**VTOL fixed-wing UAV for power-line inspection**

**Who needs it and why**
- Grid operators patrol long lines far from any runway. Multirotors fly too briefly, and crewed helicopters cost too much.
- They need an unmanned electric aircraft that rises and lands vertically and cruises on a fixed wing.

**Targets**
- Payload: 10 kg.
- Endurance: 4 h without payload.
- Camera speed: 75 km/h or slower, also with full payload.
- Mass ready to fly, without payload: 24 kg.
- Span: 4.5 m at most, for small clearings.
- Packed in a van, with no piece longer than 2.7 m. Two people rig it in 15 minutes.
- Flight load: 3.8 g, as for light aircraft.

**Environment**
- -20 to 50 °C, sun and light rain.
- Rough grass and gravel.

**Must fit**
- Payloads with four M4 fixings, 120 x 152 mm apart, and a 12 V supply. Cameras look straight down and need a clear view of 90 mm diameter.
- The crews' 44.4 V battery chargers.

**Safety**
- Ground crew can make all motors safe by hand, whatever the autopilot does.

**Volume and cost**
- 50 aircraft a year.
- Parts and labour: EUR 15,000 an aircraft.
- Tooling: EUR 80,000 in all.

**Shop and suppliers**
- We are a small aircraft maker with machining, sheet work, woodwork, plastics forming, electronics assembly and a paint shop. Outside firms do composite lay-up, moulding, casting, printing, welding and surface treatment.

The designer's answer:

**What the brief means in newtons and watts**

I allow 28.5 kg for the aircraft ready to fly, so it takes off at 38.5 kg, or 378 N. At 3.8 g each wing lifts 718 N. In hover each of four rotors lifts 9.6 kg. For dives and gusts I allow 120 km/h, a dynamic pressure of 0.68 kPa.

**Getting up, then getting along**

1. **Four fixed lift rotors and one pusher.** Tilting rotors would save a motor. But a propeller of 216 mm pitch, right for hover, must pass 20.8 / 0.216 = 96 rev/s, or 5,780 rpm, before it pulls much at 75 km/h. The pusher has 305 mm pitch. The price is four idle lift drives in cruise, about 2.5 kg.

2. **26-inch lift propellers.** Loaded hover needs 2.9 N m at 5,170 rpm: 1.6 kW at the shaft and about 41.5 A from the packs for each motor. The motor gives 3 N m lasting and 4.4 N m at peak. At 6,300 rpm thrust rises by (6,300 / 5,170)² to 14.3 kg a rotor, 1.5 times the weight. With 20-inch propellers the total would grow from 166 A to about 216 A, beyond the packs' lasting 190 A. Each shaft runs in two 6901 bearings, for which 140 N of thrust is light.

3. **Two 12S 33 Ah packs in parallel.** They suit the chargers and hold 2.93 kWh. Cruise at 65 km/h takes an estimated 570 W; four hours of that need 2.3 kWh, so one pack is too little. Two of 30 Ah would save about 1 kg, but two minutes of hover at about 4.7 kW would cut their flight to some 222 minutes at 570 W. The larger ones are 14 mm taller, and the bay has room for that under its hatch. At that speed the pusher turns above 3,550 rpm, or 372 rad/s, and needs less than 570 / 372 = 1.5 N m. It has 2.5.

**A wing slow enough for the camera**

4. **4.0 m span, about 1.35 m².** Loaded at 75 km/h the lift coefficient is 378 / (266 x 1.35) = 1.05. A 3 m span with the same chords would need about 1.4, close to the stall.

5. **Two carbon joiners through the fuselage.** They are 1,265 mm long and reach the boom ribs. At 3.8 g the root moment is about 718 N x 0.75 m = 539 N m. With the same lay in both, the 35 x 1.5 mm tube would take 85.5% of it by stiffness. Lengthwise fibres make it stiffer and its share larger, so I count on the whole, which is 425 MPa on its 1,268 mm³. So the tube is ordered with most of its fibres lengthwise, and each one bears a proof load of 539 N m before it is fitted. A sprung lock only stops the wing sliding off.

6. **V-tail on the fuselage.** A tail on the booms would have to stand behind the rear propellers and lengthen both booms. Two panels need only two servos.

7. **Servos drive the surfaces 1:1.** With a hinge coefficient of 0.2, an aileron at 120 km/h needs 681 Pa x 0.0605 m² x 0.074 m x 0.2 = 0.6 N m. The servo gives 0.7 lasting and 2 at stall. A ruddervator needs about 0.3.

**Booms that come off**

8. **Aluminium tube, 45 x 0.8 mm.** A front rotor at peak gives 140 N x 0.588 m = 82 N m at the front saddle, or 68 MPa. Carbon would be lighter, but drawn aluminium tube is much cheaper. Bonded rings make up for the large holes at the leg and the plug.

9. **Two M6 studs, 216 mm apart, clamp each boom to a milled rib.** One front rotor at peak pulls the rear stud with 140 x 596 / 216 = 386 N. Nuts at 4 N m give about 3.3 kN of preload, so the joint stays shut.

10. **Three feet.** Two legs stand under the booms, and the ventral fin keeps the pusher's tips about 55 mm off the ground. The legs carry more than 90% of the weight.

**Balance with or without a payload**

11. **The payload hangs about 15 mm behind the centre of mass,** near y 180, midway between the rotors, so changing it moves the balance by only some 4 mm. The packs sit ahead, against tail and pusher. Rubber dampers carry the payload plate, and the window leaves 104 mm clear.

**What the cost aim chooses**

12. **Formed ASA skins.** Carbon laminate would be lighter. At some three hours each, laying up 23 skins takes about 70 hours an aircraft. Forming asks for 2.7° of draft and rounded edges. A 2 mm foam liner stiffens the 0.5 mm wing skins.

13. **Sintered PA12 for fairings, seats and sockets.** There are 41 different ones. Even at EUR 3,000 a mould they would cost EUR 123,000, over the tooling limit. Most fairing walls are 0.9 mm, and closed hollows have powder outlets.

14. **Laser-cut plywood for the floors and for most frames and ribs.** Tabs and slots with 0.2 mm play set the skeleton without large jigs.

**Power across the joints**

15. **Blind-mate plugs at wing root and boom.** Rigging then connects the wiring. Each lift lead has its own 100 A contact at the root, for 80 A at peak. 10 AWG leads run along the wing to a controller under each motor, which its aluminium mount cools.

16. **A latching switch on the tail cone** opens a hardware gate for all five motors' pulses. It is clear of the propellers.

**Making**
- Form, rout, drill and paint: fuselage shells, hatches, wing, tail and control-surface skins.
- Sinter: fairings, tips, caps, rims, seats, legs, bowls.
- Laser: plywood, foam liners, rubber soles, horns, payload plate.
- Mill or turn: boom ribs, saddles, motor mounts, locks, nuts.
- Saw and drill: boom tubes, tail joiners.
- Etch and assemble: the two circuit boards.
- Buy: motors, propellers, controllers, servos, packs, carbon tubes, connectors, avionics.

**Assembly and service**
1. Bond frames, floors, side plates and longerons; fit boards and dampers.
2. Add bellies, nose cap, tail socket and tail cap, then the decks.
3. Fit centre sleeves, fin, pusher, root fairings and locks.
4. Build wings and tail panels; hang their surfaces and fit the servos.
5. Build the booms with legs, motors and controllers.
6. Slide on the tail panels, then the joiners and wings; bolt on booms, fit propellers and packs, and close the hatches.

The battery hatch opens with two thumb screws. The payload hatch also reaches the regulators. Lift controllers come out through the bowls' floors.

**Check against the brief**
- Payload 10 kg: to be tested. Peak hover thrust is estimated at 1.5 times the weight on charged packs and about 1.3 times on run-down ones.
- Endurance 4 h: to be tested. 85% of the packs' 2.93 kWh, less 0.16 kWh for two minutes of hover, leaves 2.33 kWh. That lasts 245 minutes at some 570 W, a guess to be measured in flight on the first aircraft, before packs for the others are ordered.
- Camera speed: 75 km/h loaded needs a lift coefficient of 1.05; to be tested.
- Mass 24 kg: missed, at about 28.5 kg estimated. This is the price of plastics and plywood, and about 1 kg of it is the larger packs'; laminated skins are the first way back. They alone won't save 4.5 kg and take 70 hours an aircraft, so the buyer must answer before release: may it weigh 28.5 kg?
- Span: met, 4.0 m of 4.5 m.
- Longest packed piece: met, the fuselage at 2.38 m of 2.7 m, with pitot and motor shaft.
- Rigging in 15 minutes: to be tested. The tail screws and boom nuts need tools.
- 3.8 g: to be tested, joiners first. Light aircraft must also bear 1.5 times that unbroken, or 638 MPa in the main joiner; its maker must state the tube's strength before release.
- Temperature, sun, rain and rough ground: to be tested. At -20 °C the packs give less charge and current, so a way to warm them must be worked out.
- Payload fixings, 12 V supply, view and 44.4 V: met, with M4 nuts 120 x 152 mm apart, a 12 V 5 A converter, 104 mm clear for the 90, and 12S packs. The buyer must still name the chargers' plug.
- Motors made safe by hand: not shown yet. The gate's circuit must be drawn, then tested with the autopilot asking all five motors for full power.
- Cost, tooling and hours for 50 a year: not worked out, and due before release; decisions 8, 12, 13 and 14 serve them.

**Weak spots still open**
- Hover torque is within 5% of the motors' lasting rating, and within 3% at the front rotors, which carry about 2% more than the mean. On run-down packs the lift motors alone take about 185 of 190 A. A loaded hover at 50 °C must show the motors' heat; if it is too much, they need a larger size. The packs' maker must also allow the transition's 231 A.
- Losing one lift rotor in hover loses the aircraft. Before release the hover height must be capped and a circle worked out from that height, the wind and the run until the wing carries the aircraft, which everyone leaves before the start and stays out of until the propellers stop; it may rule out the smallest clearings, and the buyer must say if that will do.
- The feet have only 3 mm of rubber against hard landings. The load on legs and booms must be worked out, and the soles thickened if it is too high.
- The power connectors' housings must be checked against the parts bought.

design.py (build123d, millimetres) builds the pieces and their assembly, and ends with product, the parts list, where each made piece names the folder of its shop programs. Its other words: bodies: what moves as one, the first standing still; joins: how the copies of a body hold; joints: a tree, each at 0 in the pose drawn; stops: copies that meet at the end of a range; loops: pins that close a linkage; followers: pushed along until they touch; springs: their two ends; cables: drawn only; order: each copy with the way it comes from, and how far; show: about six seconds of the product at work; yearly: how many are made in a year; spec: the ratings, loads, sizes and flows of such a product; drives: what moves each axis; tools: tool points with their payload; balances: it walks, flies, swims or balances. Part 1 of 5:

FILE: design.py
"""Lift-plus-cruise VTOL inspection aircraft. x runs to port, y aft from the wing root's leading edge, z up from the floor."""

import math
from functools import cache
from typing import NamedTuple

from build123d import *


# ---------------------------------------------------------------- stock and fits
BOND = 0.15  # bond line
TRIM = BOND / 2  # formed pieces end this far short of their seams
SHELL = 1
SKIN, FLAP_SKIN, SKIN_EDGE = 0.8, 0.6, 2.5
WING_SKIN, LINER, LINER_TAIL = 0.5, 2, 34
SEAM_WIDTH, SEAM_THICK, RESIN = 25, 0.25, 0.1  # glass tape inside the shells' seams, and the film of resin under tape and liner
TAPED = SHELL + SEAM_THICK + 2 * RESIN  # the skeleton's depth under the fuselage's seams
PRINT, STOUT, NOSE_SHELL = 0.9, 1.2, 1.5
PLY, THICK_PLY = 3, 6
SLOT = 0.2  # play of a plate in its slot
DRAFT = 2.7  # the shells lean in from their parting
CLEAR = {3: 3.4, 4: 4.5, 6: 6.4}  # clearance holes
TAPPING, PILOT = 2.9, 2.3  # thread-forming screw and its pilot hole

# ---------------------------------------------------------------- fuselage: stations s run aft from the nose along its axis, heights h stand square to it
NOSE_Y, NOSE_Z, RAKE = -560, 239, 3.4  # the axis rises toward the tail
HULL = [  # station, half width, above the axis, below it, fullness above, fullness below
    (0, 0, 0, 0, 2, 2), (15, 45, 39, 32, 2.05, 2.05), (50, 83, 73, 59, 2.1, 2.1), (105, 115, 106, 81, 2.2, 2.2),
    (200, 139, 139, 101, 2.3, 2.35), (350, 154, 165, 119, 2.45, 2.5), (520, 159, 172, 134, 2.7, 2.5), (700, 159, 165, 146, 2.8, 2.5),
    (900, 153, 146, 153, 2.8, 2.5), (1065, 142, 129, 151, 2.75, 2.45), (1260, 123, 110, 134, 2.6, 2.4), (1460, 98, 92, 105, 2.4, 2.3),
    (1710, 68, 71, 70, 2.25, 2.2), (1910, 51, 56, 51, 2.1, 2.1), (2080, 42, 43, 42, 2, 2), (2120, 40, 40, 40, 2, 2)]
NOSE_SEAM, MID_SEAM, TAIL_SEAM, HULL_END = 105, 1065, 2080, 2120


# ---------------------------------------------------------------- wing and tail panels: x along the span, y aft, z square to the chord plane
class Panel(NamedTuple):
    span: tuple  # root, tip joint
    lead: tuple  # leading edge at both
    trail: tuple  # trailing edge at both
    upper: tuple  # nose height, crest place and crest height of the section's control polygon, in chords; slope of its straight tail
    lower: tuple
    flap: float  # where the control surface begins
    throw: float  # how far it swings each way
    spar: tuple  # share of the chord, where it begins, thickness of its caps
    ribs: tuple  # plain ribs between root and tip rib
    tubes: tuple  # sleeves: y, z, diameter, where they end
    tip: tuple  # sections of the tip: x, z, roll, leading edge, trailing edge, relative thickness
    skin: float
    liner: float


WING_Z, TAIL_Z, TAIL_V = 370, 355, 32.5  # the chord planes on the centre line; the tail's dihedral
WEDGE = 85  # the last of each section is straight, so that all control surfaces have one section
MAIN_JOINER, REAR_JOINER, TAIL_JOINER, TAIL_PIN = (35, 1.5), (20, 1.5), (16, 3), 6  # diameter and wall
SLEEVE, SLIDE = 1, (0.2, 0.4)  # sleeve's radius over its joiner's; play in the main sleeves, and in the rear ones, which take up the error of spacing
JOINER_EDGE, SLEEVE_EDGE, LEAD_IN = 0.8, 0.4, 1  # chamfers that lead the joiners, studs and plugs in
BUFFER = 2  # foam discs at the joiners' ends take up the wings' tolerances
CAP_WIDTH = 12  # pultruded spar caps
WING = Panel((175, 1810), (0, 152), (398, 448), (0.055, 0.2, 0.125, 10), (0.04, 0.15, 0.068, 4), 985, 20, (0.36, 181, 2), (955, 1070, 1400),
             ((112, 6.5, MAIN_JOINER[0] + 2 * SLEEVE, 634), (270, 6, REAR_JOINER[0] + 2 * SLEEVE, 634)),
             ((1810, 0, 0, 152, 448, 1), (1858, 2, 8, 162, 448, 0.96), (1905, 12, 19, 183, 445, 0.88), (1944, 30, 30, 218, 439, 0.8),
              (1974, 53, 40, 268, 432, 0.74), (1992, 73, 47, 328, 427, 0.8), (2000, 84, 50, 380, 424, 1.2)), WING_SKIN, LINER)
TAIL = Panel((72, 540), (1166, 1316), (1518, 1538), (0.04, 0.15, 0.072, 7), (0.04, 0.15, 0.072, 7), 118, 25, (0.45, 196.5, 0), (195, 300, 420),
             ((1293, 0, TAIL_JOINER[0] + 2 * SLEEVE, 303),),
             ((540, 0, 0, 1316, 1538, 1), (565, 0, 0, 1334, 1539, 0.95), (588, 0, 0, 1366, 1540, 0.88), (608, 0, 0, 1415, 1540, 0.82), (621, 0, 0, 1470, 1540, 0.85), (627, 0, 0, 1508, 1539, 1.1)), SKIN, 0)
BLUNT = 6  # printed pieces end this far short of a sharp trailing edge
HOLLOW = 12  # and the room in them this far, or less in a thicker section
BLEND_AHEAD, BLEND_BEHIND, BLEND_SPREAD = 30, 60, 18  # how far the wing's root blend runs out on the fuselage: ahead, behind, and above and below
BLEND_EDGE = 0.85  # it ends as thin as it can be sintered
BLEND_ROOM = 0.975, 0.8  # shares of its girth and of its width that are hollow
FAIRING_FACE, FAIRING_WALL, FAIRING_COLLAR = 1.2, 3.5, (1.5, 10)  # the wall of a fairing or tip toward its panel; that wall at the lock; wall and length round a sleeve
TAIL_FAIRING = ((72, 1166, 1518, 1, 1), (60, 1158, 1519, 1.08, 1.08), (48, 1142, 1521, 1.25, 1.25), (34, 1120, 1523, 1.3, 1.3))
TAIL_ROOT_RIB, SEAT, RIB_WALL = 26, 4, 1.2  # the printed rib at the tail's root; depth of the sleeve's seat in it; its walls
BOOM_RIB, RIB_WEB, RIB_FLANGE, RIB_CORNER = 20, 2, 1.5, 2.1  # the milled rib over the boom: width, web, flanges, inside radius
RIB_LANDS, RIB_RAIL = (12, 6), 4  # it stays solid this far from the slots for the spar and the rear web; its flanges in the window's bay
RIB_NOSE, TENON, WEB_LAP = 14, 28, 2.5  # the ribs begin behind the seam tape; height of the spar's tenon in the root rib; the tip rib laps the rear web's end
MORTISE = 4.4  # the narrowest slot that the laser cuts in the root rib; filled adhesive takes up the rest
TAIL_SCREW, TAIL_SCREW_SEAT, TAIL_PIN_Y, TAIL_PLUG_Y = 83, 12, 1410, 1350
TAIL_JOINER_X, TAIL_PIN_X = (14, 298), (14, 94)
TIP_PEG, TIP_PEGS = 8, (0.22, 0.53)  # diameter; shares of the chord

# control surfaces and servos: x along the hinge from the horn, y aft from the hinge line
FLAP_CHORD, FLAP_ANGLE, FLAP_TUBE, FLAP_GAP = 74, 7, 10, 1.2  # hinge to trailing edge, half the wedge angle, torque tube, gap at the tip
FLAP_RIBS = {WING: 4, TAIL: 3}
HINGE_BLOCK, HINGE_PLAY, END_PLAY = 14, 0.3, 0.4
REAR_WEB = 14.5  # ahead of the hinge line, and a liner's thickness more
HINGE_EYE, HINGE_PEG, HINGE_PEG_Z, HINGE_NOTCH = (14.5, 5), (6, 42), 1, 8  # the aileron's middle hinge: diameter and width, diameter and reach, the peg over the hinge line, the notch in the aileron's nose
HORN_PIN, HORN_PIN_Y = 3, 22  # it keys the horn to the first rib
HORN, HORN_THICK, LINK = 28, 3, 94  # horn and servo arm are equally long, and the rod is as long as their axes lie apart
SEAL_WIDTH, SEAL_THICK, SEAL_EDGE, TAPE_WIDTH, TAPE_THICK = 20, 0.3, 3, 6, 0.8
PASTE, PAD_GAP = 0.6, {WING: RESIN, TAIL: BOND}  # gap for the filled adhesive round a hinge block, and at the pads that set it
BOND_PADS = {WING: [((-11, -1), (-20, 0), (3, 10)), ((-20, -5), (-6, 8), (2.5, 6))], TAIL: [((-20, -5), (15, 20), (25, 25)), ((-20, -5), (31, 39), (25, 25))]}  # x, y, and reach below and above the chord plane
SERVO_L, SERVO_W, SERVO_EARS, SERVO_EAR, SERVO_HOLES, SERVO_UP, SERVO_DOWN, SERVO_AXIS = 40.4, 20, 54.5, 2.5, (49.5, 10), 10, 26.7, 10.1  # standard servo case
SERVO_COLLAR, SPLINE_D, SPLINE_TOP, ARM_TOP = 1.6, 5.9, 15.4, 16.6  # 25-tooth spline
SERVO_PLUG, PLUG_NOSE = (8, 3, 2.5), 5  # the lead plugs into the case; how deep such plugs go in
WELL, WELL_X, WELL_R, COVER_SCREWS, COVER_SEAT = (60, 82), 22, 6, (44, 70), 3.5  # opening in the lower skin, and its cover's screws
ROD_LENGTH = 70
ROD_END_FEMALE_D = 3  # bore in the ball (H7)
ROD_END_FEMALE_TH = 3  # thread
ROD_END_FEMALE_B = 6  # ball width
ROD_END_FEMALE_C = 4.5  # eye width
ROD_END_FEMALE_HEAD = 12  # eye diameter
ROD_END_FEMALE_BALL = 7.94  # ball diameter
ROD_END_FEMALE_H = 21  # ball's centre to the end of the shank
ROD_END_FEMALE_TL = 10  # thread length
ROD_END_FEMALE_NECK = 6.5  # shank diameter
ROD_END_FEMALE_AF = 7  # hexagon across flats
ROD_END_FEMALE_HEX = 3  # hexagon length

# wing lock and root plug: x aft, y up, z outboard from the pin's axis
LOCK_Y, PLUG_Y, ROOT_Z = 162, 218, 7
LOCK_WIDTH, LOCK_LOW, LOCK_HIGH, LOCK_THICK, LOCK_SCREWS = 32, -20, 18, 8, 24.6
PIN_D, PIN_GROOVE, PIN_HEAD, PIN_NOSE, PIN_TIP, PIN_THREAD = 10, 6, 3, 8, 3, 15
SLIDER, SLIDER_WIDTH, SLIDER_NECK, SLIDER_LOW, SLIDER_HIGH, SLIDER_TOP, SLIDER_HOLE = 3, 17, 7, -6.5, 12, 24, 11.4
LOCK_TRAVEL, LOCK_PLAY, LOCK_FLOAT = 2.6, 0.2, 0.6
SPRING_D, SPRING_WIRE, SPRING_FITTED, SPRING_FREE = 3, 0.5, 11, 12.6
ROOT_FLANGE, ROOT_FLANGE_THICK, ROOT_HOLES, ROOT_BODY = (70, 21), 2, 62, (52, 18)  # both halves of the blind-mate power connector
ROOT_RECESS, PLUG_BACK, SOCKET_BACK = 10, 20, 10  # the socket's seat in the fairing, and each half's length behind its flange
ROOT_NOSE, ROOT_SHROUD, ROOT_FLOAT, ROOT_GAP = 14, 1.5, 0.75, 1  # the socket's nose, the plug's wall round it, how far the pins float each way, and the room at the ends
CONTACT_D, CONTACT_PITCH, SIGNAL_D, SIGNAL_ROW = 6, 11, 1, 4  # four power contacts in a row, with the signal pins above and below their gaps
ROOT_MOUTH, SOCKET_FACE = [size - 2 * ROOT_SHROUD for size in ROOT_BODY], ROOT_FLANGE_THICK - ROOT_RECESS
ROOT_CUT, DOUBLER = [size + 0.6 for size in ROOT_BODY], (76, 28)  # the cut-out for either half, and the plywood that takes the plug's screws
LOOM_HOLE = 42  # in the deck, under the fairing: the leads run straight through it from their contacts

# the latch lever on each wing root: y aft and z up from its pin
LATCH_Y, LATCH_Z, LATCH_PIN, LATCH_HUB, LATCH_WIDTH, LATCH_SWING = 182, 40.5, 3, 10, 10, 7.5
LATCH_TAIL, LATCH_NECK, LATCH_KNOB = (46, -10.8, 1.4, 5), (-32, -0.4, 3, 6), (-44, 1.2, 5, 12)  # y, underside, thickness, width
LATCH_LUG, LATCH_NUB, LATCH_REST, LATCH_PLAY = (7, 4), (4, 5), 4, 0.3  # diameter and width of the lug that it turns on and of the nub that works the slider; diameter of its two rests


# ---------------------------------------------------------------- hatches: half widths and stations of their corners
class Hatch(NamedTuple):
    side: int
    corners: tuple
    reach: tuple  # stations of the hatch's two ends
    rim: tuple  # and of its rim's
    screws: tuple  # x, station
    seal: float  # station where the gasket crosses at the front


LIP, LIP_WALL = 16, 1.2  # lips of the caps and the joint frame inside the shells
BATTERY_HATCH = Hatch(1, ((82, 65), (118, 290), (122, 520)), (NOSE_SEAM, 520), (152, 531), ((76, 503),), 154)
AVIONICS_HATCH = Hatch(1, ((102, 1025), (56, 1405)), (MID_SEAM, 1405), (MID_SEAM + LIP + BOND, 1418), ((30, 1387),), 1112)
PAYLOAD_HATCH = Hatch(-1, ((88, 622), (88, 862)), (622, 862), (608, 876), ((55, 639), (55, 845)), 622)
COOLER = Hatch(-1, ((24, 1502), (24, 1608)), (1502, 1608), (1490, 1620), (), 1502)  # the opening for the pusher's controller
WINDOW, WINDOW_LEDGE = (110, 1.1), 3  # the pane in the payload hatch, and the width of its seat
HATCH_R, HATCH_GAP, RIM_FLANGE, RIM_LEDGE, RIM_STEP, RIM_DEPTH, GASKET = 22, 0.6, 9, 10, 3.1, 4.3, 3
TONGUE, TONGUE_GAP, TONGUE_FIT = 4, 0.9, 0.05  # how far a hatch's tongue reaches under its lip; it is a wedge, with this room at its tip and at its root
TONGUE_PAD, TONGUE_HALF, TONGUE_THICK, WELL_ROOM, WELL_WALL = 18, 18, 2.2, 2, 1.2  # the tongue, and the blind well that it dips into
FERRULE_D, FERRULE_FLANGE, FERRULE_PROUD, FERRULE_THICK = 7, 12, 0.4, 1.8
HATCH_KNOB, HATCH_SHANK, RELIEF, KNOB_EDGE = (9, 20), 10, (3, 1.5), 0.8

# ---------------------------------------------------------------- inside the fuselage
FRAME, JOINT_WALL, BAND, LONGERON, TAB = 4, 2, 22, 14, 30  # plate, the printed frame's web, width of the frames' rims, of the longerons, of the tabs
NOSE_FRAME, PACK_FRAME, MAIN_FRAME, REAR_FRAME, JOINT_WEB, RADIO_FRAME, TAIL_FRAME, SOCKET = 185, 330, 560, 900, 1056, 1445, 1665, (1832, 1992)
BATTERY_FLOOR, PAYLOAD_FLOOR, AVIONICS_FLOOR = -64, 18, 12  # heights of their middles
FLOOR_HALF, FLOOR_NOSE, FLOOR_TABS = 104, (58, 250), 50  # the battery floor's half width; at its front, and where it is widest
SIDE_X, SIDE_LOW, SIDE_HIGH = 100, 8, 126
PACK, PACK_X, PACK_S, STRAP, STRAP_PITCH = (89, 205, 146), 49, 330, (20, 1), 130  # 12S 33 Ah
STOP, PACK_PLUG, PACK_PLUG_S = (140, 15), (26, 13, 21), 457
DRAIN, CLINCH = 3, 5.4  # drain holes; hole for an M4 clinch nut
PAYLOAD_S, PAYLOAD_PLATE, PAYLOAD_RIM, PAYLOAD_OPENING = 742, (140, 212, 3), 18, (150, 176)  # the plate is a ring that comes out through the floor's opening
PAYLOAD_DAMPERS, PAYLOAD_HOLES = (120, 194), (120, 152)
DAMPER_D, GEL_D, DAMPER_H, DAMPER_DEEP, GEL_DEEP = 15, 12, 15, 4, 5.5
DAMPER_WASHER = (9, 4.3, 0.8)  # ISO 7089 M4: it keeps the screw's tip off the floor of the damper's hole
BOARD, HEAVY_BOARD = 1.6, 3.2
POWER_BOARD, POWER_HOLES, POWER_H, SPACER, XT90_PITCH, TERMINAL_HOLE = (150, 96), (140, 86), 62, 6, 11, 8.4
CARRIER, CARRIER_HOLES, CARRIER_S = (110, 100), (96, 86), 1180
CONVERTERS = {"autopilot": -45, "backup": -15, "payload": 15, "servos": 45}  # x of each, and of its plug on the distribution board
POWER_PLUGS = {"plus": (-18, -26), "minus": (18, -26), "port front": (58, 12), "port rear": (58, -14), "starboard front": (-58, 12), "starboard rear": (-58, -14),
               "pusher": (44, -36), **{name: (x, 39) for name, x in CONVERTERS.items()}, "sense": (0, 39)}
CARRIER_PLUGS = {"port wing": (44, -16), "starboard wing": (-44, -16), "port tail": (44, 16), "starboard tail": (-44, 16), "autopilot": (-35, -39), "backup": (-25, -39), "sense": (-15, -39),
                 "airspeed": (-2, -39), "current": (14, -39), "servos": (30, -39), "radio": (-27, 39), "payload": (-11, 39), "receiver": (5, 39), "pusher": (24, 39), "safety": (-29, 26)}
AUTOPILOT, AUTOPILOT_GAP, AUTOPILOT_HOLES, AUTOPILOT_DEEP = (38, 38, 22), 4, (30.5, 30.5), 6  # the 30.5 mm flight controller pattern, M3
REGULATOR, REGULATOR_S, LEAD_SLOT = (24, 44, 13), 606, (8, 28)
RADIO, RADIO_S, RECEIVER_S = (40, 56, 15), 1275, 1370
AIRSPEED, PAYLOAD_SOCKET, PAYLOAD_SOCKET_S = (22, 16, 9), (34, 14, 10), 866
CURRENT_SENSOR, CURRENT_SENSOR_S, PACK_LEADS = (16, 8, 18), 471, (6, 5)  # a ring on each pack's plus lead; the leads beside and above the foot of their socket
ESC, ESC_EARS, ESC_Y = (34, 56, 16), 66, 12  # the lift motors' controllers lie this far toward the boom
DRIVE_PLUG, DRIVE_NOSE, DRIVE_PLUG_Z = (21, 8, 7), (19, 7), 8.7  # a plug in each end of a controller; width and length of its nose, which houses 4 mm bullet contacts
SUPPLY_PITCH, PHASE_PITCH = 8, 6  # between those contacts; plus lies at +x of the supply plug
FIN_PEG, FIN_PEGS, FIN_PEG_TOP = 10, (1335, 1385), 326  # y, and height above the floor

# ---------------------------------------------------------------- antennas, safety switch and pitot
DOME, PUCK, DISC = (76, 36), (74, 24), (56, 5)  # diameter, height
FITTINGS = {"dome": (0, 955, 1, 66), "puck": (0, 1588, 1, 62), "disc": (0, 745, 1, 54), "whip": (-45, 1412, -1, 26),
            "switch": (52, 1760, -1, 26)}  # x, station, side, diameter of the seat
SWITCH_TRAVEL = 1.5
FITTING_SEAT, FITTING_SPIGOT, STUD_D, STUD_LENGTH = (1.6, 4), 20, 10, 14  # seat above and below the skin
WHIP_KNEE, WHIP_LENGTH, WHIP_DROOP = 34, 275, 33
PITOT_D, PITOT_LENGTH, NOSE_FLAT, NOSE_WALL = 10, 116, 0.5, 7
BARB, STATIC_X, STATIC_Z, SENSOR_PORTS = (2.6, 6), 3.3, 70, 6  # hose barbs; the static line beside the axis, and its ring of holes

# ---------------------------------------------------------------- booms: x and z from the tube's axis
BOOM_X, BOOM_Z, BOOM_D, BOOM_WALL = 635, 317, 45, 0.8
ROTOR_Y, BOLT_Y = (-460, 825), (136, 352)
PYLON = [  # y, half width, above the axis, below it, fullness above
    (-55, 24.2, 24.2, 24.2, 2), (-20, 25, 28, 25, 2), (10, 26.3, 41, 26.6, 2), (40, 27.5, 55, 28, 2.2), (85, 28.5, 65, 28.7, 2.8), (150, 29, 68, 29, 3),
    (280, 29, 68, 29, 3), (360, 29, 64, 29, 3), (410, 28, 56, 28, 2.5), (450, 26.2, 41, 26.2, 2.1), (480, 24.8, 28.5, 24.8, 2), (505, 24.2, 24.2, 24.2, 2)]
PYLON_SPLIT = 290  # in two lengths for the printer's room
PYLON_CUFF = 22  # the length at each end that is bonded to the tube
SADDLE_D, SADDLE_WIDTH, SADDLE_TOP, RIB_FOOT = 50, 16, 33, 14  # the boom rib stands on the saddles with two feet of this length
BUSH_D, BUSH_H, BUSH_EDGE, STUDS, THUMB_NUT, THUMB_THREAD = 12, 5, 0.4, (75, 55), (10, 20), 11
STUD_FOOT, STUD_PILOT, STUD_HOLES = 20.5, 6.2, (6.4, 7)  # the studs reach into holes in the tube, which place and clock the saddles; in the rib, the front one locates
THUMB_FLATS, SPLIT_WASHER = (8, 5), (11.8, 6.8, 1.6)  # for an 8 mm spanner, 4 N m; DIN 127 B M6
BOOM_PLUG_Y, BOOM_HOLE, PLUG_PAD = 212, 15.5, 36.5  # the plug mates as the boom is lifted onto the wing
BOOM_PLUG, BOOM_PLUG_NOSE, BOOM_PLUG_NECK, BOOM_PLUG_FLANGE = 24, (20, 8), (16.2, 6), 1.5
FOOT_HOLE, PAD_HOLE = 28, 32  # in the lower skin, inside the pylon
FOOT_H, LEG_FOOT_Y, FIN_FOOT_Y = 3, 88, 1500
FOOT_DRAIN, FOOT_DRAINS = 4, 24  # diameter of the drains in legs and fin, and their distance in a leg
LEG = ((FOOT_H, 66, 143, 1.7), (305, -28, 116, 1.5))  # height above the floor, leading edge, trailing edge, relative thickness
STRUT, STRUT_HOLE, STRUT_Y, STRUT_SPAN = (14, 2), 14.3, 28, (-25, 260)  # the carbon tube in the leg passes through the boom; its ends from the boom's axis
COLLAR_D, COLLAR_BORE, LEG_ROOT, BOOM_DOUBLER = 50, BOOM_D + 0.2, 34, 40  # rings that make up for the holes in the boom, at the strut and at the plug
LEG_WEBS = ((9, 20, 35), (9, 130, 132), (9, 225, 263), (4, 262, 330))  # across the leg, along the strut: half length, from, to
FIN = ((FOOT_H, 1462, 1574, 1.15), (14, 1446, 1577, 1.05), (335, 1163, 1503, 0.8))
BOWL = ((0, -27), (30, -24.5), (52, -14), (61, 0), (57.5, 12), (52, 21))  # radius and height of the motor bowl's outline
NECK = ((36, 44, 19), (62, 33, 24.2), (88, 26.2, 24.3), (115, 24.3, 24.2))  # from the motor's axis, half width, half height
TUBE_END, NECK_CUFF, NECK_PIN, NECK_PAD, RIVET, RIVET_HOLE = 66, 84, 90, 25.5, 3.2, 3.3
MOUNT_DECK, MOUNT_NOSE, MOUNT_COLLAR, MOUNT_CHANNEL, MOUNT_KEEL, MOUNT_CORNER, MOUNT_SINK = 4, -27, 4, 39, -7.5, 7.5, 9.2  # the lift motor's mount: a channel with a collar
SPIGOT_D, SPIGOT_BORE, SPIGOT_LENGTH, SPIGOT_HOLE, BOWL_OPENING = BOOM_D - 2 * BOOM_WALL - 0.2, 39.5, 32, 20, (-32, 56)  # its end in the boom; the opening under the controller

# ---------------------------------------------------------------- bought drives
LIFT_D, LIFT_H, LIFT_STATOR, LIFT_STACK, LIFT_HOLES, LIFT_BASE = 96, 38, 86, 18, 40, 7  # bell, height, stator, mounting circle, base above the boom's axis
PUSH_D, PUSH_H, PUSH_STATOR, PUSH_STACK, PUSH_HOLES, PUSH_BELL = 72, 117, 62, 40, 30, 86
SHAFT_D, BEARING_D, BEARING_W, BASE_THICK = 12, 24, 6, 5  # 6901
BEARING_RECESS, SHAFT_END, SHAFT_PLAY = 2.5, 0.5, 0.05  # the lower bearing and the shaft's end above a motor's foot; end play at each bearing
CLIP_THICK, CLIP_GROOVE, CLIP_BACK, CLIP_LUG, CLIP_GAP, CLIP_HOLE = 1, (11.5, 1.1), 1.8, (3.4, 3.3), 3.3, 1.7  # DIN 471 12 x 1
HUB_D, HUB_H, HUB_BORE, HUB_HOLES, CLAMP = 32, 10, 10, 20, (30, 3)
LIFT_PROP, PUSH_PROP = (660, 216), (635, 305)  # diameter and pitch: 26 x 8.5 and 25 x 12 inch
BLADE = ((0.03, 24, 12, 8), (0.14, 33, 14, 7.5), (0.32, 58, 18, 6), (0.52, 53, 19, 4.6), (0.73, 41, 16, 3.4), (0.9, 28, 12, 2.4), (0.97, 20, 8, 1.8), (1, 8, 1, 1.2))  # share of the radius, chord, leading edge, thickness
CONING = 6
PARKED = (35, -36, -38, 48, 1)
MOUNT_D, MOUNT_WALL, MOUNT_LENGTH, MOUNT_FLANGE, MOUNT_SCREWS, MOUNT_SEAT = 69.7, 4.5, 22, (77, 4), 12, 38.5  # the pusher's mount
MOUNT_VENTS, MOUNT_VENT, SHAFT_HOLE = 46, 11, 14
LEAD_BUSH_BORE, LEAD_BUSH_FLANGE = 9.2, (13.5, 1.2)  # it guards the phase leads in one of the vents


# ================================================================ frames of reference
def sin(angle):
    return math.sin(math.radians(angle))


def cos(angle):
    return math.cos(math.radians(angle))


def tan(angle):
    return math.tan(math.radians(angle))


def at(x=0, y=0, z=0):
    return Location((x, y, z))


def turn(x=0, y=0, z=0):
    return Location((0, 0, 0), (x, y, z))


def spot(place, x=0, y=0, z=0):
    return (place * at(x, y, z)).position


def way(place, x=0, y=0, z=0):
    return spot(place, x, y, z) - place.position


def across(v):
    return Vector(-v.X, v.Y, v.Z)


def starboard(place):
    """The place opposite a port one, for a piece that is symmetric about its own YZ plane, or mirrored in it."""
    return Location(Plane(across(place.position), -across(way(place, x=1)), across(way(place, z=1))))


def both(*places):
    return [*places, *map(starboard, places)]


def pair(place, flip):
    """Port and starboard place of a piece that is symmetric about its XZ plane (flip ABOUT) or its XY plane (flip OVER)."""
    return [place, starboard(place) * flip]


def mirrored(shape):
    with BuildPart() as other:
        add(shape.mirror(Plane.YZ))
    return other.part


BODY = at(0, NOSE_Y, NOSE_Z) * turn(x=RAKE)
ROOT = {WING: at(z=WING_Z), TAIL: at(z=TAIL_Z) * turn(y=-TAIL_V)}
BOOM = at(BOOM_X, 0, BOOM_Z)
TO_PORT, TO_STARBOARD, TO_NOSE, TO_TAIL, DOWN = turn(y=90), turn(y=-90), turn(x=90), turn(x=-90), turn(x=180)  # where a piece's own z points
ABOUT, OVER = turn(z=180), turn(y=180)
OUTBOARD = Plane.YZ.location  # a piece's x runs aft, its y up, its z to port
UP = (Align.CENTER, Align.CENTER, Align.MIN)


def station(s):
    """Sketch plane across the fuselage or a boom: x as it is, y upward; it faces the nose."""
    return Plane.XZ.offset(-s)


# ================================================================ sculpted bodies
@cache
def bends(xs, ys):
    """Second derivatives of the natural spline through the points."""
    ratio, rest = [0], [0]
    for k in range(1, len(xs) - 1):
        a, b = xs[k] - xs[k - 1], xs[k + 1] - xs[k]
        pivot = 2 * (a + b) - a * ratio[-1]
        ratio.append(b / pivot)
        rest.append((6 * ((ys[k + 1] - ys[k]) / b - (ys[k] - ys[k - 1]) / a) - a * rest[-1]) / pivot)
    out = [0]
    for r, q in zip(ratio[::-1], rest[::-1]):
        out.insert(0, q - r * out[0])
    return out


def faired(rows, x, spread=float):
    """The row at x, on a batten laid through the given rows."""
    xs, x = tuple(spread(r[0]) for r in rows), spread(x)
    k = min(max(sum(x >= v for v in xs) - 1, 0), len(xs) - 2)
    h = xs[k + 1] - xs[k]
    t = (x - xs[k]) / h
    return [(1 - t) * ys[k] + t * ys[k + 1] - h * h * t * (1 - t) * ((2 - t) * bends(xs, ys)[k] + (1 + t) * bends(xs, ys)[k + 1]) / 6 for ys in list(zip(*rows))[1:]]


def steps(a, b, count):
    return [a + (b - a) * k / count for k in range(count + 1)]


def spline(points):
    return Edge.make_spline(points, parameters=list(range(len(points))))


def closed(*runs):
    """A wire along the runs of edges, with straight lines over the gaps between them."""
    edges = []
    for (run, end), (after, start) in zip([(r, r[2]) for r in runs], [(r, r[1]) for r in runs[1:] + runs[:1]]):
        edges += run[0] + ([Edge.make_line(end, start)] if (end - start).length > 1e-5 else [])
    return Wire(edges)


def back(run):
    return [e.reversed() for e in run[0][::-1]], run[2], run[1]


def oval_point(y, half, high, full, angle, lean=0):
    c, s = cos(angle), abs(sin(angle))
    r = (abs(c) ** full + s ** full) ** (-1 / full)
    return Vector((half - lean * abs(high) * r * s) * r * c, y, high * r * s)


def hull_point(s, angle, side):
    half, above, below, full_above, full_below = faired(HULL, s, math.sqrt)
    return oval_point(s, half, above if side > 0 else -below, full_above if side > 0 else full_below, angle, tan(DRAFT))


def pylon_point(y, angle, side):
    half, above, below, full = faired(PYLON, y)
    return oval_point(y, half, above if side > 0 else -below, max(full, 2) if side > 0 else 2, angle)


def arch_points(surface, s, inset, side):
    """Half a section of a surface, from port over the top (or under the bottom) to starboard, the inset inside it."""
    points = []
    for angle in steps(0, 90, 8):
        half = side if angle else 1
        p = surface(s, angle, half)
        normal = (surface(s + 0.2, angle, half) - surface(s - 0.2, angle, half)).cross(surface(s, angle + 0.1, half) - surface(s, max(angle - 0.1, 0), half)).normalized() * half
        level = Vector(normal.X, 0, normal.Z if angle else 0)
        p -= level * (inset / level.length ** 2)
        points.append(Vector(p.X if angle < 90 else 0, s, p.Z if angle else 0))
    return points + [across(p) for p in points[-2::-1]]


def arch(surface, s, inset, side, way=1):
    points = arch_points(surface, s, inset, side)[::way]
    return [spline(points)], points[0], points[-1]


def ring(surface, s, inset):
    return closed(arch(surface, s, inset, 1), arch(surface, s, inset, -1, -1))


def stations(s0, s1):
    return [u * u for u in steps(math.sqrt(s0), math.sqrt(s1), max(3, round((math.sqrt(s1) - math.sqrt(s0)) * 1.1)))]


@cache
def hull(s0, s1, inset=0, side=0):
    """The solid fuselage between two stations, the inset inside its skin; side 1 or -1 gives what lies above or below the axis."""
    return Solid.make_loft([closed(arch(hull_point, s, inset, side)) if side else ring(hull_point, s, inset) for s in stations(s0, s1)])


@cache
def hull_shell(s0, s1, outer, inner, side):
    """Half the layer between two insets."""
    return Solid.make_loft([closed(arch(hull_point, s, outer, side), arch(hull_point, s, inner, side, -1)) for s in stations(s0, s1)])


def on_hull(x, s, side=1, inset=0):
    """The place on the skin at x and station s, with z along the outward normal."""
    low, high = 0, 180
    for _ in range(30):
        angle = (low + high) / 2
        low, high = (angle, high) if hull_point(s, angle, side).X > x else (low, angle)
    along = hull_point(s + 1, angle, side) - hull_point(s - 1, angle, side)
    normal = along.cross(hull_point(s, angle + 0.1, side) - hull_point(s, angle - 0.1, side)).normalized() * side
    return Location(Plane(hull_point(s, angle, side) - normal * inset, along.cross(normal), normal))


def flank(y, z, proud=0):
    """x of the fuselage's side, or of a surface so far outside it, at a place in the wing's frame."""
    if proud:
        return flank(y, z) + proud * math.hypot(1, flank(y + 0.5, z) - flank(y - 0.5, z), flank(y, z + 0.5) - flank(y, z - 0.5))
    _, s, h = spot(IN_BODY * ROOT[WING], 0, y, z)
    half, above, _, full, _ = faired(HULL, s, math.sqrt)
    return (half - h * tan(DRAFT)) * (1 - (h / above) ** full) ** (1 / full)


def seam_points(s, inset, side, half=SEAM_WIDTH / 2):
    """Points on the hull from the port seam upward or downward."""
    edge = arch(hull_point, s, inset, side)[0][0]
    return [edge @ (u / edge.length) for u in steps(0, half, 3)]


def seam_layer(s0, s1, outer, inner, half=SEAM_WIDTH / 2):
    """A band along the port seam, between two insets."""
    def section(s):
        runs = [seam_points(s, inset, side, half)[::way] for inset, side, way in ((outer, 1, 1), (inner, 1, -1), (inner, -1, 1), (outer, -1, -1))]
        return closed(*[([spline(p)], p[0], p[-1]) for p in runs])
    return Solid.make_loft([section(s) for s in stations(s0, s1)])


def edges_at(panel, x):
    t = (x - panel.span[0]) / (panel.span[1] - panel.span[0])
    return panel.lead[0] + t * (panel.lead[1] - panel.lead[0]), panel.trail[0] + t * (panel.trail[1] - panel.trail[0])


def profile(panel, x, side, inset=0, cut=0, reach=None, swell=1, part=(0, 1)):
    """Points (y, z) of one side of the section at x: the curved nose, then the end of the straight tail, which stops the cut short of the trailing edge.
    reach stretches it to another leading and trailing edge; swell thickens it; part takes a share of the nose."""
    lead, trail = edges_at(panel, x)
    chord, (nose, crest_at, crest, slope) = trail - lead, panel.upper if side > 0 else panel.lower
    lead, trail = reach or (lead, trail)
    size = (trail - lead) / chord
    poles = [(0, 0), (nose * chord * tan(DRAFT), nose * chord), (crest_at * chord, crest * chord), (chord / 2, chord / 2 * tan(slope)), (chord - WEDGE, WEDGE * tan(slope))]
    poles = [complex(lead + u * size, v * size * swell) for u, v in poles]
    points = []
    for t in steps(*part, 14):
        p = sum(math.comb(4, k) * t ** k * (1 - t) ** (4 - k) * poles[k] for k in range(5))
        d = sum(math.comb(3, k) * t ** k * (1 - t) ** (3 - k) * (poles[k + 1] - poles[k]) for k in range(4))
        points.append(p - 1j * d / abs(d) * inset if t else complex(lead + inset / cos(DRAFT), 0))
    fall = tan(slope) * swell
    sharp = trail - inset * math.hypot(1, fall) / fall
    end = trail - cut if cut else sharp
    return [(p.real, side * p.imag) for p in (*points, complex(end, (sharp - end) * fall))]


def lining(panel):
    """How deep ribs and spars lie under the surface."""
    return panel.skin + (RESIN + panel.liner if panel.liner else 0) + BOND


@cache
def taped_share(panel, x, side):
    """The share of the nose that half the seam tape covers."""
    def length(share):
        points = profile(panel, x, side, panel.skin, part=(0, share))[:-1]
        return sum(map(math.dist, points, points[1:]))
    return min(steps(0.1, 0.35, 250), key=lambda share: abs(length(share) - SEAM_WIDTH / 2))


def contour(place, points):
    points = [spot(place, 0, y, z) for y, z in points]
    return [spline(points[:-1]), Edge.make_line(*points[-2:])], points[0], points[-1]


def foil(panel, x, inset=0, cut=BLUNT, reach=None, swell=(1, 1), place=None):
    """The whole section at x as a wire."""
    place = at(x) if place is None else place
    return closed(contour(place, profile(panel, x, 1, inset, cut, reach, swell[0])), back(contour(place, profile(panel, x, -1, inset, cut, reach, swell[1]))))


def height(panel, x, y, side, inset=0):
    """z of a panel's surface."""
    points = profile(panel, x, side, inset)
    if y >= points[-2][0]:
        (y0, z0), (y1, z1) = points[-2:]
        return z0 + (z1 - z0) * (y - y0) / (y1 - y0)
    return faired([(u - points[0][0], v) for u, v in points[:-1]], y - points[0][0], math.sqrt)[0]


@cache
def panel_half(panel, side, inset=0, past=0):
    """What lies between a panel's chord plane and one of its surfaces."""
    return Solid.make_loft([closed(contour(at(x), profile(panel, x, side, inset))) for x in (panel.span[0] - past, panel.span[1] + past)], ruled=True)


def tip_body(panel, inset=0):
    last = len(panel.tip) - (1 if not inset else 2.5 if panel is WING else 3)
    rows = [faired([(k, *row) for k, row in enumerate(panel.tip)], t) for t in steps(0, last, round(2 * last))]
    return Solid.make_loft([foil(panel, panel.span[1], inset, HOLLOW / swell if inset else BLUNT, (lead + 2 * inset, trail), (swell, swell), at(u, 0, z) * turn(y=-roll)) for u, z, roll, lead, trail, swell in rows])


def fairing_body(panel, rows, inset=0):
    return Solid.make_loft([foil(panel, panel.span[0], inset, HOLLOW if inset else BLUNT, (lead + inset, trail), swell, at(x)) for x, lead, trail, *swell in rows])


def blend_point(u, t):
    """On the blend of wing and fuselage, which is tangent to both: u runs round the section from -1 below to 1 above, t from the wing's root at 0 to the edge at 1."""
    side, x, proud = math.copysign(1, u), WING.span[0], BOND + BLEND_EDGE

    def on_wing(x):
        lead, trail = edges_at(WING, x)
        y = lead + (trail - lead) * u * u
        return complex(y, height(WING, x, y, side) + side * BLEND_EDGE / 2 * u ** 40)
    root = on_wing(x)
    reach = x - flank(root.real, root.imag, proud)
    corner = on_wing(x - reach)
    edge = corner + complex((BLEND_AHEAD + BLEND_BEHIND) * u * u - BLEND_AHEAD, side * BLEND_SPREAD * (1 - abs(2 * abs(u) - 1) ** 3))
    p = (1 - t) ** 2 * root + 2 * t * (1 - t) * corner + t * t * edge
    return Vector(flank(p.real, p.imag, proud) + reach * (1 - t) ** 2, p.real, p.imag)


def blend_ring(t, inset=0, girth=1):
    """Points round the blend, the inset under its surface."""
    def under_it(u):
        p = blend_point(u, t)
        normal = (blend_point(u, t + 0.01) - p).cross(blend_point(u - 0.005, t) - blend_point(u + 0.005, t)).normalized()
        return p - normal * inset if t else Vector(p.X, *tuple(p - normal * inset)[1:])
    return [under_it(u) if inset else blend_point(u, t) for u in steps(-girth, girth, 44)]


def blend_body(wall=0):
    """The blend, or the room under its wall; from its edge it runs on into the fuselage."""
    girth, width = BLEND_ROOM if wall else (1, 1)
    rings = [blend_ring(t, wall, girth) for t in steps(0, width, 8)]
    sunk = [] if wall else [blend_ring(width, 2 * BLEND_EDGE)]
    end = [Vector(SIDE_X - 20, p.Y, p.Z) for p in (rings + sunk)[-1]]
    wires = [closed(([spline(p)], p[0], p[-1])) for p in (*rings, *sunk, end)]
    return Solid(Shell([Face(wires[0]), *Shell.make_loft(wires[:len(rings)]).faces(), *Shell.make_loft(wires[len(rings) - 1:], ruled=True).faces(), Face(wires[-1])])).fix()


def fin_body(rows, inset=0):
    """An upright fin through rows of height, leading edge, trailing edge and relative thickness."""
    return Solid.make_loft([foil(TAIL, TAIL.span[0], inset, HOLLOW / swell if inset else BLUNT, (lead + inset / 2, trail), (swell, swell), at(z=z) * TO_STARBOARD) for z, lead, trail, swell in rows], ruled=True)


@cache
def pylon_body(y0, y1, inset=0):
    return Solid.make_loft([ring(pylon_point, y, inset) for y in steps(y0, y1, round((y1 - y0) / 20))])


def neck_body(wall=0):
    return Solid.make_loft([Wire.make_ellipse(half - wall, high - wall, station(y)) for y, half, high in NECK])


def propeller(diameter, pitch, hand, screws=0):
    """Two blades on a hub that stands on z = 0; hand 1 turns anticlockwise seen from +z and pulls that way."""
    sections = []
    for share, chord, lead, thick in BLADE:
        r = share * diameter / 2
        angle = math.degrees(math.atan(pitch / (2 * math.pi * r))) if share > 0.3 else 140 * (share - 0.03)
        place = at(r, lead, HUB_H / 2 + lead * tan(angle) + CONING * share ** 2) * turn(x=angle)
        sides = [[spot(place, 0, -chord * u, chord * 0.12 * u * (1 - u) * min(share * 4, 1) + side * (thick * 1.3 * math.sqrt(u) * (1 - u) + 0.3 * u)) for u in (0, 0.03, 0.12, 0.3, 0.5, 0.75, 1)] for side in (1, -1)]
        sections.append(closed(*[([spline(p)], p[0], p[-1]) for p in (sides[0], sides[1][::-1])]))
    blade = Solid.make_loft(sections)
    with BuildPart() as prop:
        Cylinder(HUB_D / 2, HUB_H, align=UP)
        with PolarLocations(0, 2):
            add(blade if hand > 0 else blade.mirror(Plane.XZ))
        Cylinder(HUB_BORE / 2 + 0.05, 3 * HUB_H, mode=Mode.SUBTRACT)
        if screws:
            with PolarLocations(HUB_HOLES / 2, screws, 45):
                Cylinder(CLEAR[3] / 2, 3 * HUB_H, mode=Mode.SUBTRACT)
    return prop.part


# ================================================================ places
def sweep_of(edge, panel):
    return math.degrees(math.atan2(edge[1] - edge[0], panel.span[1] - panel.span[0]))


def droop(panel):
    """How far a control surface's middle plane leans from the chord plane."""
    return panel.upper[3] - FLAP_ANGLE


def hinge(panel):
    """On the hinge line at the horn: x along it, z square to the chord plane."""
    return at(panel.flap, edges_at(panel, panel.flap)[1]) * turn(z=sweep_of(panel.trail, panel)) * at(0, -FLAP_CHORD * cos(droop(panel)), FLAP_CHORD * sin(droop(panel)))


def hinge_foot(panel):
    """Under that place, on the chord plane."""
    return hinge(panel) * at(z=-hinge(panel).position.Z)


def flap_place(panel):
    return hinge(panel) * turn(x=-droop(panel))


def flap_end(panel):
    """From the horn to the tip's face, along the hinge."""
    return (panel.span[1] - hinge(panel).position.X) / cos(sweep_of(panel.trail, panel))


def flap_length(panel):
    return math.floor(flap_end(panel) - FLAP_GAP - HORN_THICK)


def flap_tube_length(panel):
    return flap_length(panel) + 25


def hinge_middle(panel):
    return hinge(panel) * at(HORN_THICK + flap_length(panel) / 2)


def hinge_peg(panel):
    """z runs forward along the middle hinge's peg."""
    return hinge_middle(panel) * at(z=HINGE_PEG_Z) * TO_NOSE


def servo_place(panel):
    """The servo lies on its side: its output points inboard, its long end aft."""
    return hinge(panel) * Location(Plane((ARM_TOP, -LINK, 0), (0, -1, 0), (-1, 0, 0)))


def arm_place(panel):
    return hinge(panel) * at(y=-LINK) * turn(x=-droop(panel))


def well_place(panel):
    return hinge_foot(panel) * at(WELL_X, -LINK - SERVO_AXIS + SERVO_L / 2)


def balls(panel):
    """Middles of the balls on the servo's arm and on the horn."""
    return [hinge(panel) * at(-ROD_END_FEMALE_B / 2, y - HORN * sin(droop(panel)), -HORN * cos(droop(panel))) for y in (-LINK, 0)]


def spar_y(panel, x):
    lead, trail = edges_at(panel, x)
    return lead + panel.spar[0] * (trail - lead)


def spar_sweep(panel):
    return sweep_of([spar_y(panel, x) for x in panel.span], panel)


def web_y(panel, x):
    """The middle of the rear web."""
    return edges_at(panel, x)[1] - (FLAP_CHORD * cos(droop(panel)) + REAR_WEB + panel.liner) / cos(sweep_of(panel.trail, panel))


@cache
def straight_under(panel, line, half, side):
    """Heights at root and tip of the straight edge, of that half width, that runs just inside a skin along a line."""
    room = [(t, min(abs(height(panel, x, line(panel, x) + d, side, lining(panel))) for d in (-half, half))) for t, x in zip(steps(0, 1, 8), steps(*panel.span, 8))]
    low = max(room[0][1] + t * (room[-1][1] - room[0][1]) - z for t, z in room)
    return side * (room[0][1] - low), side * (room[-1][1] - low)


def under(panel, line, half, side, x):
    root, tip = straight_under(panel, line, half, side)
    return root + (tip - root) * (x - panel.span[0]) / (panel.span[1] - panel.span[0])


def spar_z(panel, x, side):
    """The edge of the main web. A cap lies on it, with only a film of resin to the liner."""
    cap = panel.spar[2]
    return under(panel, spar_y, CAP_WIDTH / 2, side, x) + side * (BOND - RESIN - cap) if cap else under(panel, spar_y, PLY / 2, side, x)

def web_z(panel, x, side):
    return under(panel, web_y, PLY / 2, side, x)


def root_end(panel):
    return panel.span[0] + (THICK_PLY if panel is WING else TAIL_ROOT_RIB)


def spar_place(panel):
    return at(panel.spar[1], spar_y(panel, panel.spar[1])) * turn(z=spar_sweep(panel))


def web_place(panel):
    return at(root_end(panel), web_y(panel, root_end(panel))) * turn(z=sweep_of(panel.trail, panel))


def cap_place(side):
    ends = [Vector(x, spar_y(WING, x), spar_z(WING, x, side) + side * WING.spar[2] / 2) for x in (WING.spar[1], WING.span[1] - THICK_PLY)]
    along = ends[1] - ends[0]
    return Location(Plane((ends[0] + ends[1]) / 2, along, along.cross(Vector(0, 0, 1).cross(along))))


def mean_line(panel, x, y):
    return (height(panel, x, y, 1) + height(panel, x, y, -1)) / 2


def peg_places(panel):
    lead, trail = edges_at(panel, panel.span[1])
    return [(y := lead + share * (trail - lead), mean_line(panel, panel.span[1], y)) for share in TIP_PEGS]


def bush_seat(k):
    """Height of the flat on the boom rib, in the wing's frame; the hard point on it stands just proud of the skin."""
    return math.ceil(max(height(WING, BOOM_X, y, 1) for y in about(BUSH_D / 2, BOLT_Y[k])) + 0.2) - BUSH_H


def fitting_place(name):
    x, s, side, _ = FITTINGS[name]
    return on_hull(x, s, side)


def hatch_screws(hatch):
    return [on_hull(way * x, s, hatch.side) for x, s in hatch.screws for way in (1, -1)]


def about(half, middle=0):
    return middle - half, middle + half


def corners(x, y):
    return [(a * x / 2, b * y / 2) for b in (-1, 1) for a in (1, -1)]


def circle_of(diameter, count=4, start=45):
    return [(diameter / 2 * cos(a), diameter / 2 * sin(a)) for a in steps(start, start + 360, count)[:-1]]


IN_BODY = BODY.inverse()
LOCK = at(WING.span[0] - FAIRING_WALL, LOCK_Y, ROOT_Z) * OUTBOARD  # in the wing's frame
LATCH = at(spot(LOCK, z=-(SLIDER + LOCK_PLAY) / 2).X, LATCH_Y, LATCH_Z)  # over the slider
ASLANT = turn(y=45) * turn(z=90)  # the wing's fairing lies along the diagonal of the printer's room
ROOT_PLUG = at(WING.span[0], PLUG_Y, ROOT_Z) * OUTBOARD
CONTACTS = steps(*about(1.5 * CONTACT_PITCH), 3)  # plus and minus of the front lift motor, then of the rear one
TAIL_PLUG = at(TAIL.span[0], TAIL_PLUG_Y) * OUTBOARD
PODS = both(BOOM * at(y=ROTOR_Y[0]), BOOM * at(y=ROTOR_Y[1]) * ABOUT)
ROTORS = [Location(pod.position) * at(z=LIFT_BASE) * turn(z=angle) for pod, angle in zip(PODS, PARKED)]
MOUNT = BODY * at(y=HULL_END + MOUNT_FLANGE[1]) * TO_TAIL  # the pusher motor's foot
PUSHER = MOUNT * turn(z=-PARKED[4])
POWER = BODY * at(0, MAIN_FRAME - FRAME / 2 - SPACER, POWER_H) * TO_NOSE  # the distribution board's underside
AVIONICS = BODY * at(0, CARRIER_S, AVIONICS_FLOOR + FRAME / 2 + DAMPER_H)  # the carrier board's underside
COOLER_PLACE, WINDOW_PLACE = on_hull(0, sum(COOLER.reach) / 2, -1), on_hull(0, PAYLOAD_S, -1)
PUSH_ESC = BODY * COOLER_PLACE * at(z=-ESC[2]) * ABOUT  # its fins lie flush with the belly, in the airstream
WINDOW_SEAT = WINDOW_PLACE * at(z=-8) * DOWN
STRUT_AXIS = at(y=STRUT_Y) * turn(x=math.degrees(math.atan2(LEG_FOOT_Y - STRUT_Y, BOOM_Z))) * DOWN  # in the boom's frame: z runs down to the foot
HINGE_NOTCH_PLACE = at(y=-round(FLAP_CHORD * sin(FLAP_ANGLE)))  # on the aileron's nose
UNDER_WING = BOOM_Z - WING_Z  # the boom's axis in the wing's frame
PACK_SOCKETS = both(BODY * at(PACK_X, PACK_PLUG_S, BATTERY_FLOOR + FRAME / 2))
ESCS = [*(pod * at(0, ESC_Y, LIFT_BASE - MOUNT_DECK) * OVER for pod in PODS), PUSH_ESC]
SUPPLY_PLUG, MOTOR_PLUG = (side * at(0, ESC[1] / 2, DRIVE_PLUG_Z) for side in (at(), ABOUT))  # in a controller's frame: y runs outward
SERVO_SOCKET = at(SERVO_AXIS - SERVO_L / 2, 0, -SERVO_DOWN) * DOWN  # in the servo's frame
CURRENT_SENSORS = [BODY * at(x - PACK_LEADS[0], CURRENT_SENSOR_S, BATTERY_FLOOR + FRAME / 2) for x in (PACK_X, -PACK_X)]
PACKS = both(BODY * at(PACK_X, PACK_S, BATTERY_FLOOR + FRAME / 2))
DAMPERS = [*(BODY * at(x, PAYLOAD_S + y, PAYLOAD_FLOOR + FRAME / 2) for x, y in corners(*PAYLOAD_DAMPERS)), *(AVIONICS * at(x, y, -DAMPER_H) for x, y in corners(*CARRIER_HOLES))]
REGULATORS = {name: BODY * at(x, REGULATOR_S, PAYLOAD_FLOOR - FRAME / 2) * OVER for name, x in CONVERTERS.items()}  # taped under the floor, where the payload hatch gives access
RADIO_PLACE, RECEIVER_PLACE = (BODY * at(0, s, AVIONICS_FLOOR + FRAME / 2) for s in (RADIO_S, RECEIVER_S))
AIRSPEED_PLACE = BODY * at(0, NOSE_FRAME + 12, BATTERY_FLOOR + FRAME / 2)
PAYLOAD_SOCKET_PLACE = BODY * at(0, PAYLOAD_SOCKET_S, PAYLOAD_FLOOR - FRAME / 2) * OVER
PAYLOAD = BODY * at(0, PAYLOAD_S, PAYLOAD_FLOOR + FRAME / 2 + DAMPER_H)
LINER_ENDS = [(x0 + BOND, x1 - BOND) for x0, x1 in ((root_end(WING), BOOM_X - BOOM_RIB / 2), (BOOM_X + BOOM_RIB / 2, WING.span[1] - THICK_PLY))]
CAP_LENGTH = math.floor((WING.span[1] - THICK_PLY - WING.spar[1]) / cos(spar_sweep(WING)) - 1.5)
BOOM_LENGTH = ROTOR_Y[1] - ROTOR_Y[0] - 2 * TUBE_END
JOINER_LENGTH = 2 * (WING.tubes[0][3] - 0.75 * BUFFER)


# ================================================================ shapes that several pieces use
def rod(place, diameter, start, end):
    """A cylinder along a place's z."""
    return Solid.make_cylinder(diameter / 2, end - start, Plane(place * at(z=start)))


def block(place, x, y, z):
    """A box between pairs of coordinates."""
    return Solid.make_box(x[1] - x[0], y[1] - y[0], z[1] - z[0], Plane(place * at(x[0], y[0], z[0])))


def lead_in(place, diameter, size=LEAD_IN):
    """The chamfer at the mouth of a hole that runs along a place's z."""
    return Solid.make_cone(diameter / 2 + size, diameter / 2, size, Plane(place))


def patch(x, y):
    """A rectangle between pairs of coordinates, for a sketch."""
    return Face(Wire.make_polygon([(x[0], y[0]), (x[1], y[0]), (x[1], y[1]), (x[0], y[1])]))


def tube(diameter, bore, length):
    with BuildPart() as part:
        with BuildSketch():
            Circle(diameter / 2)
            if bore:
                Circle(bore / 2, mode=Mode.SUBTRACT)
        extrude(amount=length)
    return part.part


def turned(*points):
    """A piece turned about z from its outline of radii and heights."""
    with BuildPart() as part:
        with BuildSketch(Plane.XZ):
            with BuildLine():
                Polyline(*points, close=True)
            make_face()
        revolve(axis=Axis.Z)
    return part.part


def flat(sketch, thick, plane=Plane.XY):
    """A plate that lies half on each side of a plane."""
    with BuildPart() as part:
        with BuildSketch(plane.offset(-thick / 2)):
            add(sketch)
        extrude(amount=thick)
    return part.part


# ================================================================ fuselage shells and hatches
@cache
def hatch_outline(hatch, grow=0):
    with BuildSketch() as outline:
        with BuildLine():
            FilletPolyline(*hatch.corners, *[(-x, s) for x, s in hatch.corners[::-1]], radius=HATCH_R, close=True)
        make_face()
        if grow:
            offset(amount=grow)
    return outline.sketch.face()


def hatch_prism(hatch, grow=0):
    return Solid.extrude(at(z=5 * hatch.side) * hatch_outline(hatch, grow), (0, 0, 200 * hatch.side))


@cache
def hatch_cone(hatch, grow):
    """Like the prism, but its wall stands square to the skin."""
    runs = [[on_hull(p.X, p.Y, hatch.side) for p in edge.positions(steps(0, 1, 6))] for edge in hatch_outline(hatch, grow).outer_wire().order_edges()]

    def ring_at(proud, z=None):
        points = [[spot(place, z=proud) for place in run_] for run_ in runs]
        return Wire([spline([Vector(p.X, p.Y, hatch.side * z) if z else p for p in run_]) for run_ in points])
    return Solid.make_loft([ring_at(4, 220), ring_at(4), ring_at(-14), ring_at(-14, 5)], ruled=True)


def shell_holes(side, aft):
    """Holes that are drilled in a shell: a place on the axis just outside, with z outward, the diameter and the depth."""
    holes = [(fitting_place(name) * at(z=3), FITTING_SPIGOT + 0.5, 9) for name, (_, s, where, _) in FITTINGS.items() if where == side and (s > MID_SEAM) == aft]
    if side > 0 and not aft:
        ways = [(y, z, d + 0.5) for y, z, d, _ in WING.tubes] + [(PLUG_Y, ROOT_Z, LOOM_HOLE)]
        holes += [(place, d, 50) for y, z, d in ways for place in both(IN_BODY * ROOT[WING] * at(165, y, z) * TO_PORT)]
    if side > 0 and aft:
        ways = [(TAIL.tubes[0][0], TAIL_JOINER[0] + 0.5), (TAIL_PLUG_Y, 10), (TAIL_PIN_Y, TAIL_PIN + 0.5)]
        holes += [(place, d, 24) for y, d in ways for place in both(IN_BODY * ROOT[TAIL] * at(62, y) * TO_PORT)]
    if side < 0 and not aft:  # a drain ahead of each frame in the battery bay
        holes += [(on_hull(0, s - 2 * DRAIN, side) * at(z=3), DRAIN, 9) for s in (NOSE_FRAME, PACK_FRAME, MAIN_FRAME)]
    if side < 0 and aft:
        holes += [(IN_BODY * at(0, y, FIN_PEG_TOP - 45) * DOWN, FIN_PEG + 0.5, 36) for y in FIN_PEGS]
    return holes


def shell(side, aft, hatch=None):
    with BuildPart() as part:
        front, rear = (MID_SEAM, TAIL_SEAM) if aft else (NOSE_SEAM, MID_SEAM)
        add(hull_shell(front + TRIM, rear - TRIM, 0, SHELL, side))
        split(bisect_by=Plane.XY.offset(side * TRIM), keep=Keep.TOP if side > 0 else Keep.BOTTOM)
        if hatch:
            add(hatch_prism(hatch), mode=Mode.SUBTRACT)
        for place, diameter, depth in shell_holes(side, aft):
            add(rod(place, diameter, -depth, 0), mode=Mode.SUBTRACT)
    return part.part


def make_fore_deck():
    return shell(1, False, BATTERY_HATCH)


def make_aft_deck():
    return shell(1, True, AVIONICS_HATCH)


def make_fore_belly():
    return shell(-1, False, PAYLOAD_HATCH)


def make_aft_belly():
    return shell(-1, True, COOLER)


def make_port_seam_tape():
    """Laid wet on the longeron and into the belly, it stands above the seam as a lap for the deck"""
    return seam_layer(NOSE_SEAM + LIP + 1, SOCKET[0] - 1, SHELL + RESIN, TAPED - RESIN)


def make_starboard_seam_tape():
    return mirrored(make_port_seam_tape())


def make_controller_seat():
    """A tub in the belly that holds the pusher's controller in the airstream"""
    s0, s1 = COOLER.rim
    with BuildPart() as room:
        add(hull(s0 - 4, s1 + 4, SHELL + BOND + LIP_WALL))
        add(hatch_prism(COOLER, LIP_WALL) & block(COOLER_PLACE, about(50), about(80), (-ESC[2] - LIP_WALL, 20)), mode=Mode.SUBTRACT)
        add([rod(COOLER_PLACE * at(y=y), 8, -ESC[2] - 10, -ESC[2]) for y in about(ESC_EARS / 2)], mode=Mode.SUBTRACT)
    with BuildPart() as part:
        add(hull(s0, s1, SHELL + BOND, -1))
        add(hatch_prism(COOLER, RIM_FLANGE), mode=Mode.INTERSECT)
        add(room.part, mode=Mode.SUBTRACT)
        add(hatch_prism(COOLER) & block(COOLER_PLACE, about(50), about(80), (-ESC[2], 20)), mode=Mode.SUBTRACT)
        add([rod(COOLER_PLACE * at(y=y), PILOT, -ESC[2] - 8.5, -ESC[2]) for y in about(ESC_EARS / 2)], mode=Mode.SUBTRACT)
        add(block(COOLER_PLACE * at(z=-ESC[2]), about(DRIVE_PLUG[0] / 2 + 0.5), about(70), (3, DRIVE_PLUG_Z + 2.4)), mode=Mode.SUBTRACT)  # the plugs pass through the end walls
    return part.part


def hatch_reach(hatch):
    """Stations of the formed blank: its front edge is a seam, or is cut with the rest."""
    return hatch.reach[0] + (HATCH_GAP if hatch.side > 0 else -5), hatch.reach[1] + 5


def hatch_cover(hatch):
    with BuildPart() as part:
        add(hull_shell(*hatch_reach(hatch), 0, SHELL, hatch.side))
        add(hatch_prism(hatch, -HATCH_GAP), mode=Mode.INTERSECT)
        add([rod(place, FERRULE_D + 0.2, -5, 5) for place in hatch_screws(hatch)], mode=Mode.SUBTRACT)
    return part.part


def make_battery_hatch():
    return hatch_cover(BATTERY_HATCH)


def make_avionics_hatch():
    return hatch_cover(AVIONICS_HATCH)


def make_payload_hatch():
    with BuildPart() as part:
        add(hatch_cover(PAYLOAD_HATCH))
        add(rod(at(y=PAYLOAD_S), WINDOW[0] - 2 * WINDOW_LEDGE, -200, 0), mode=Mode.SUBTRACT)
    return part.part


def make_window_bezel():
    """Bonded inside the hatch, it gives the pane a flat seat"""
    diameter, thick = WINDOW
    with BuildPart() as part:
        add(rod(WINDOW_SEAT, diameter + 2 * WINDOW_LEDGE, -12, thick + 0.4))
        add(hull(*about(diameter, PAYLOAD_S), SHELL + BOND, -1), mode=Mode.INTERSECT)
        add([rod(WINDOW_SEAT, diameter - 2 * WINDOW_LEDGE, -12, 0), rod(WINDOW_SEAT, diameter + 0.4, 0, 5)], mode=Mode.SUBTRACT)
    return part.part


def make_payload_window():
    return tube(WINDOW[0], 0, WINDOW[1])


def behind(hatch, s):
    """The part of a hatch that lies behind a station."""
    (x0, s0), (x1, s1) = hatch.corners[:2]
    return hatch._replace(corners=((x0 + (x1 - x0) * (s - s0) / (s1 - s0), s), *hatch.corners[1:])) if s > s0 else hatch


def well_plan(hatch, grow=0):
    s = hatch.reach[0] + LIP
    return block(at(), about(TONGUE_HALF + WELL_ROOM + grow), (s - TONGUE - WELL_ROOM - grow, s + TONGUE_PAD + TONGUE + 1 + WELL_ROOM + grow), (5, 220))
